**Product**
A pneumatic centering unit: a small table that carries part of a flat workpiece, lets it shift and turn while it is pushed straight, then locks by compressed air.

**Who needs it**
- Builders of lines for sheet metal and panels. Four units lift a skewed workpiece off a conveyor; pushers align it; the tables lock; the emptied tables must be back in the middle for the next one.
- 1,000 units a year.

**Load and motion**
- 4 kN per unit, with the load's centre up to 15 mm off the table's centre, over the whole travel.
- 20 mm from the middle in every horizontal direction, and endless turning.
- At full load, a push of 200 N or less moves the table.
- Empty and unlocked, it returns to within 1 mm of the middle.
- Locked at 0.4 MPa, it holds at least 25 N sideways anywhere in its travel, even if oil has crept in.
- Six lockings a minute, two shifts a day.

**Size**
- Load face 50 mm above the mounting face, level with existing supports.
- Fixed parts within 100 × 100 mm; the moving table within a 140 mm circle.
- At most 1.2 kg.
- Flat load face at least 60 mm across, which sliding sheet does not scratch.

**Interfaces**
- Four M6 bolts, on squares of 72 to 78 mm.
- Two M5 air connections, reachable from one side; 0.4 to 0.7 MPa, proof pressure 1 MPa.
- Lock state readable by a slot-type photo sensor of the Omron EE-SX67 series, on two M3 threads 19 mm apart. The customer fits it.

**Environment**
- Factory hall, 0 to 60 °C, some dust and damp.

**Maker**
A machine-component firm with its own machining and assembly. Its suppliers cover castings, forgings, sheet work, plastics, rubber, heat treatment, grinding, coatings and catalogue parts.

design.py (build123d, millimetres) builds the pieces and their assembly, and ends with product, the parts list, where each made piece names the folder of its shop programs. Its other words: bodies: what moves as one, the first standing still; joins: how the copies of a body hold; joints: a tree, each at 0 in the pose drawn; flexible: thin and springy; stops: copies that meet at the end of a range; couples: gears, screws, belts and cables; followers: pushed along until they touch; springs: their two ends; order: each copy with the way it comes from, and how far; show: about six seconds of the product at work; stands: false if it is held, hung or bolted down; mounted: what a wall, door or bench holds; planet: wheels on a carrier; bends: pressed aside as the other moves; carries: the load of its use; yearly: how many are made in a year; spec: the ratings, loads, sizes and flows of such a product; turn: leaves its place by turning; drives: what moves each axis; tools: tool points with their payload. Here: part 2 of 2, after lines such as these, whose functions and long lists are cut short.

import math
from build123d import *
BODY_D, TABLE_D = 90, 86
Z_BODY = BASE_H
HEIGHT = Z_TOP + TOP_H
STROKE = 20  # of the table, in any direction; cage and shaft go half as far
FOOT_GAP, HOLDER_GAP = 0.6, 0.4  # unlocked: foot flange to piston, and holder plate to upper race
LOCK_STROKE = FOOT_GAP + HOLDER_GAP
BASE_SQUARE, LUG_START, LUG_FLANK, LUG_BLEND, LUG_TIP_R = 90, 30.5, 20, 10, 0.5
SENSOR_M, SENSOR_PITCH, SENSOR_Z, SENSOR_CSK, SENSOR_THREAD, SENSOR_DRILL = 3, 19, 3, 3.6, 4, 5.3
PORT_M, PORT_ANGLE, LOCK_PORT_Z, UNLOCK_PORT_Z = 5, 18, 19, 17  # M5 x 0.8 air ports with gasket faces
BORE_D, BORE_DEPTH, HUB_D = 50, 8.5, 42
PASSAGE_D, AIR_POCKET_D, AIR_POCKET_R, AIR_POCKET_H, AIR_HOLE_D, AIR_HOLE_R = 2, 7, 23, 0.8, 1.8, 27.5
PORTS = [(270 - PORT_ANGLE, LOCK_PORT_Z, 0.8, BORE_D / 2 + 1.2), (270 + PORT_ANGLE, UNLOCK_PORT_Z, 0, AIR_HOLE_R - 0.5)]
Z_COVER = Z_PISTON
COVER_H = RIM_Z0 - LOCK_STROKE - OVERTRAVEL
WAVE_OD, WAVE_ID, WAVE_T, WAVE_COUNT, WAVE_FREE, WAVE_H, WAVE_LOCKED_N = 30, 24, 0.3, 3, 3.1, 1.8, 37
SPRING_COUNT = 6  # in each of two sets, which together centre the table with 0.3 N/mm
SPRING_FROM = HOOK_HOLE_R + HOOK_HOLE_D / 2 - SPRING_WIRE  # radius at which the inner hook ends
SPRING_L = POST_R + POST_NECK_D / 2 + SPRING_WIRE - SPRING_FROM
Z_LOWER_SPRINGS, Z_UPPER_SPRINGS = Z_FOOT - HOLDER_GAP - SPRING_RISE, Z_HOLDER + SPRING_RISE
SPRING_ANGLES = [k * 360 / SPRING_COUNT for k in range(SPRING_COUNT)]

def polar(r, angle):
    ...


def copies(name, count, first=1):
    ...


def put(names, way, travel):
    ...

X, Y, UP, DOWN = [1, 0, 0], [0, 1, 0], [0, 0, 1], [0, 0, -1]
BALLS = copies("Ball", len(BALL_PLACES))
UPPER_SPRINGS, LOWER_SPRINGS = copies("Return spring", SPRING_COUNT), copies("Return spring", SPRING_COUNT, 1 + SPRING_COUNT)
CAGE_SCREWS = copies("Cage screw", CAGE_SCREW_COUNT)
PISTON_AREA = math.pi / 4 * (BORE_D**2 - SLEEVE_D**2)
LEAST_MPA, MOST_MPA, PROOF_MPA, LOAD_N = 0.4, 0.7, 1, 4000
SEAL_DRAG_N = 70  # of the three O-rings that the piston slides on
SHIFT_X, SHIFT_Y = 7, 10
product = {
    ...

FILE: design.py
    "stops": [
        *[{"joint": axis, "at": end, "between": ["Upper race-1", "Centre shaft-1"]} for axis in ("x", "y.slide") for end in (-STROKE, STROKE)],
        *[{"joint": axis, "at": end / 2, "between": ["Centre shaft-1", "Lower race-1"]} for axis in ("cage x", "cage y.slide") for end in (-STROKE, STROKE)],
        {"joint": "lock", "at": 0, "between": ["Lock piston-1", "Body-1"]},
        {"joint": "lock", "at": LOCK_STROKE, "between": ["Lock piston-1", "Foot flange-1"]},
        {"joint": "clamp.slide", "at": 0, "between": ["Centre shaft-1", "Cage-1"]},
        {"joint": "clamp.slide", "at": HOLDER_GAP, "between": ["Holder plate-1", "Upper race-1"]},
    ],
    "springs": [
        {"copy": spring, "from": [inner, [*polar(SPRING_FROM, a), z]], "to": [outer, [*polar(SPRING_FROM + SPRING_L, a), z]]}
        for springs, inner, outer, z in ((UPPER_SPRINGS, "shaft", "table", Z_UPPER_SPRINGS), (LOWER_SPRINGS, "lower collar", "frame", Z_LOWER_SPRINGS))
        for spring, a in zip(springs, SPRING_ANGLES)
    ],
    # Supply: air at 0.4 to 0.7 MPa from the user's 5/2 valve, left port to lock, right port to unlock. The unit has no electrics.
    # The cylinder is double acting: venting alone doesn't free the table, and air stays on the unlock port while it floats.
    # The piston pushes the foot flange down, and the shaft pulls the holder plate onto the upper race. That holds the table
    # with 32 to 63 N if oil has reached the brake faces (friction 0.1), and with half as much again while they are dry.
    "drives": [{"joint": "lock", "by": ["Body-1", "Lock piston-1"], "speed": 20,
                "rated": round(PISTON_AREA * LEAST_MPA - SEAL_DRAG_N - WAVE_LOCKED_N), "peak": round(PISTON_AREA * MOST_MPA - SEAL_DRAG_N - WAVE_LOCKED_N)}],
    "tools": [{"on": "Table top-1", "at": [0, 0, HEIGHT], "payload_kg": round(LOAD_N / 9.81)}],
    "carries": [{"on": ["Table top-1"], "newtons": LOAD_N}],
    "stands": False,
    "mounted": ["Base-1"],
    # The unit is built upside down, on its top face. The screws in metal take medium thread locker; the shaft's two only on their tips, at 3.2 N m.
    # The seals are greased; the balls get only a film of light oil, and the brake faces none.
    # Each set of springs is hooked into its collar aside. One arm then holds the collar by its bore, and the other draws
    # the outer hooks over the posts in opposite pairs, while nothing covers them.
    "order": [
        put("Table top-1", DOWN, 10),
        put(copies("Upper post", SPRING_COUNT), DOWN, 10),
        {"group": "upper spider", "steps": [put("Spring collar-1", UP, 10), put(UPPER_SPRINGS, UP, 10)]},
        put("@upper spider", DOWN, 15),
        put("Skirt-1", DOWN, 20),
        put(copies("Table screw", 4), DOWN, 20),
        {"group": "ball table", "steps": [
            put("Cage-1", DOWN, 10),
            put(BALLS, DOWN, 15),
            put("Centre shaft-1", DOWN, 20),
            put("Wave spring-1", DOWN, 30),
            put("Cage plate-1", DOWN, 30),
            put(CAGE_SCREWS, DOWN, 30),
            put("Upper race-1", UP, 15),
            put("Holder plate-1", UP, 10),
            put("Collar bush-1", UP, 10),
            put("Shaft screw-1", UP, 20)]},
        put("@ball table", DOWN, 20),
        {"group": "cylinder", "steps": [
            put("Body-1", DOWN, 10),
            put("Lower race-1", UP, 10),
            put([*copies("Lower post", SPRING_COUNT), "Dowel-1"], DOWN, 10),
            put("Sleeve seal-1", DOWN, 20),
            {"group": "sealed piston", "steps": [put("Lock piston-1", UP, 10), put("Piston seal-1", UP, 10)]},
            put("@sealed piston", DOWN, 25),
            put("Cover seal-1", DOWN, 20),
            {"group": "sealed cover", "steps": [put("Cylinder cover-1", UP, 10), put("Hub seal-1", UP, 10)]},
            put("@sealed cover", DOWN, 20),
            put("Sensor flag-1", DOWN, 20)]},
        put("@cylinder", DOWN, 30),
        put("Foot flange-1", DOWN, 10),
        put("Collar bush-2", DOWN, 10),
        put("Shaft screw-2", DOWN, 20),
        {"group": "lower spider", "steps": [put("Spring collar-2", DOWN, 10), put(LOWER_SPRINGS, DOWN, 10)]},
        put("@lower spider", DOWN, 10),
        put("Base-1", DOWN, 20),
        put(copies("Body screw", 4), DOWN, 25),
    ],
    "show": [
        {"move": {"y.slide": SHIFT_Y}, "seconds": 0.8},
        {"move": {"x": -SHIFT_X, "y.slide": 0, "y.turn": 90}, "seconds": 0.8},
        {"move": {"x": 0, "y.slide": -SHIFT_Y, "y.turn": 180}, "seconds": 0.8},
        {"move": {"x": SHIFT_X, "y.slide": 0, "y.turn": 270}, "seconds": 0.8},
        {"move": {"x": 0, "y.slide": SHIFT_Y, "y.turn": 360}, "seconds": 0.8},
        {"move": {"lock": LOCK_STROKE}, "seconds": 0.6},
        {"move": {"lock": 0}, "seconds": 0.6},
        {"move": {"y.slide": 0}, "seconds": 0.8},
    ],
    "spec": {
        "size": [BASE_SQUARE, None, HEIGHT],
        "grams": 1000,
        "mates": [["Body-1", f"M{PORT_M}"], ["Base-1", f"M{SENSOR_M}"]],
        "loads": [{"on": "Table top-1", "newtons": LOAD_N, "way": DOWN, "at": [0, 0, HEIGHT]}, {"in": "Body-1", "bar": PROOF_MPA * 10}],
        "flows": [
            {"of": "air", "bar": MOST_MPA * 10, "in": [*polar(BODY_D / 2 - 2, angle), z], "out": [*polar(BORE_D / 2 - 2, angle), chamber], "bore": 0.8}
            for (angle, z, _, _), chamber in zip(PORTS, (Z_BODY + BORE_DEPTH - AIR_POCKET_H / 3, Z_COVER + COVER_H + 0.7))
        ],
    },
}
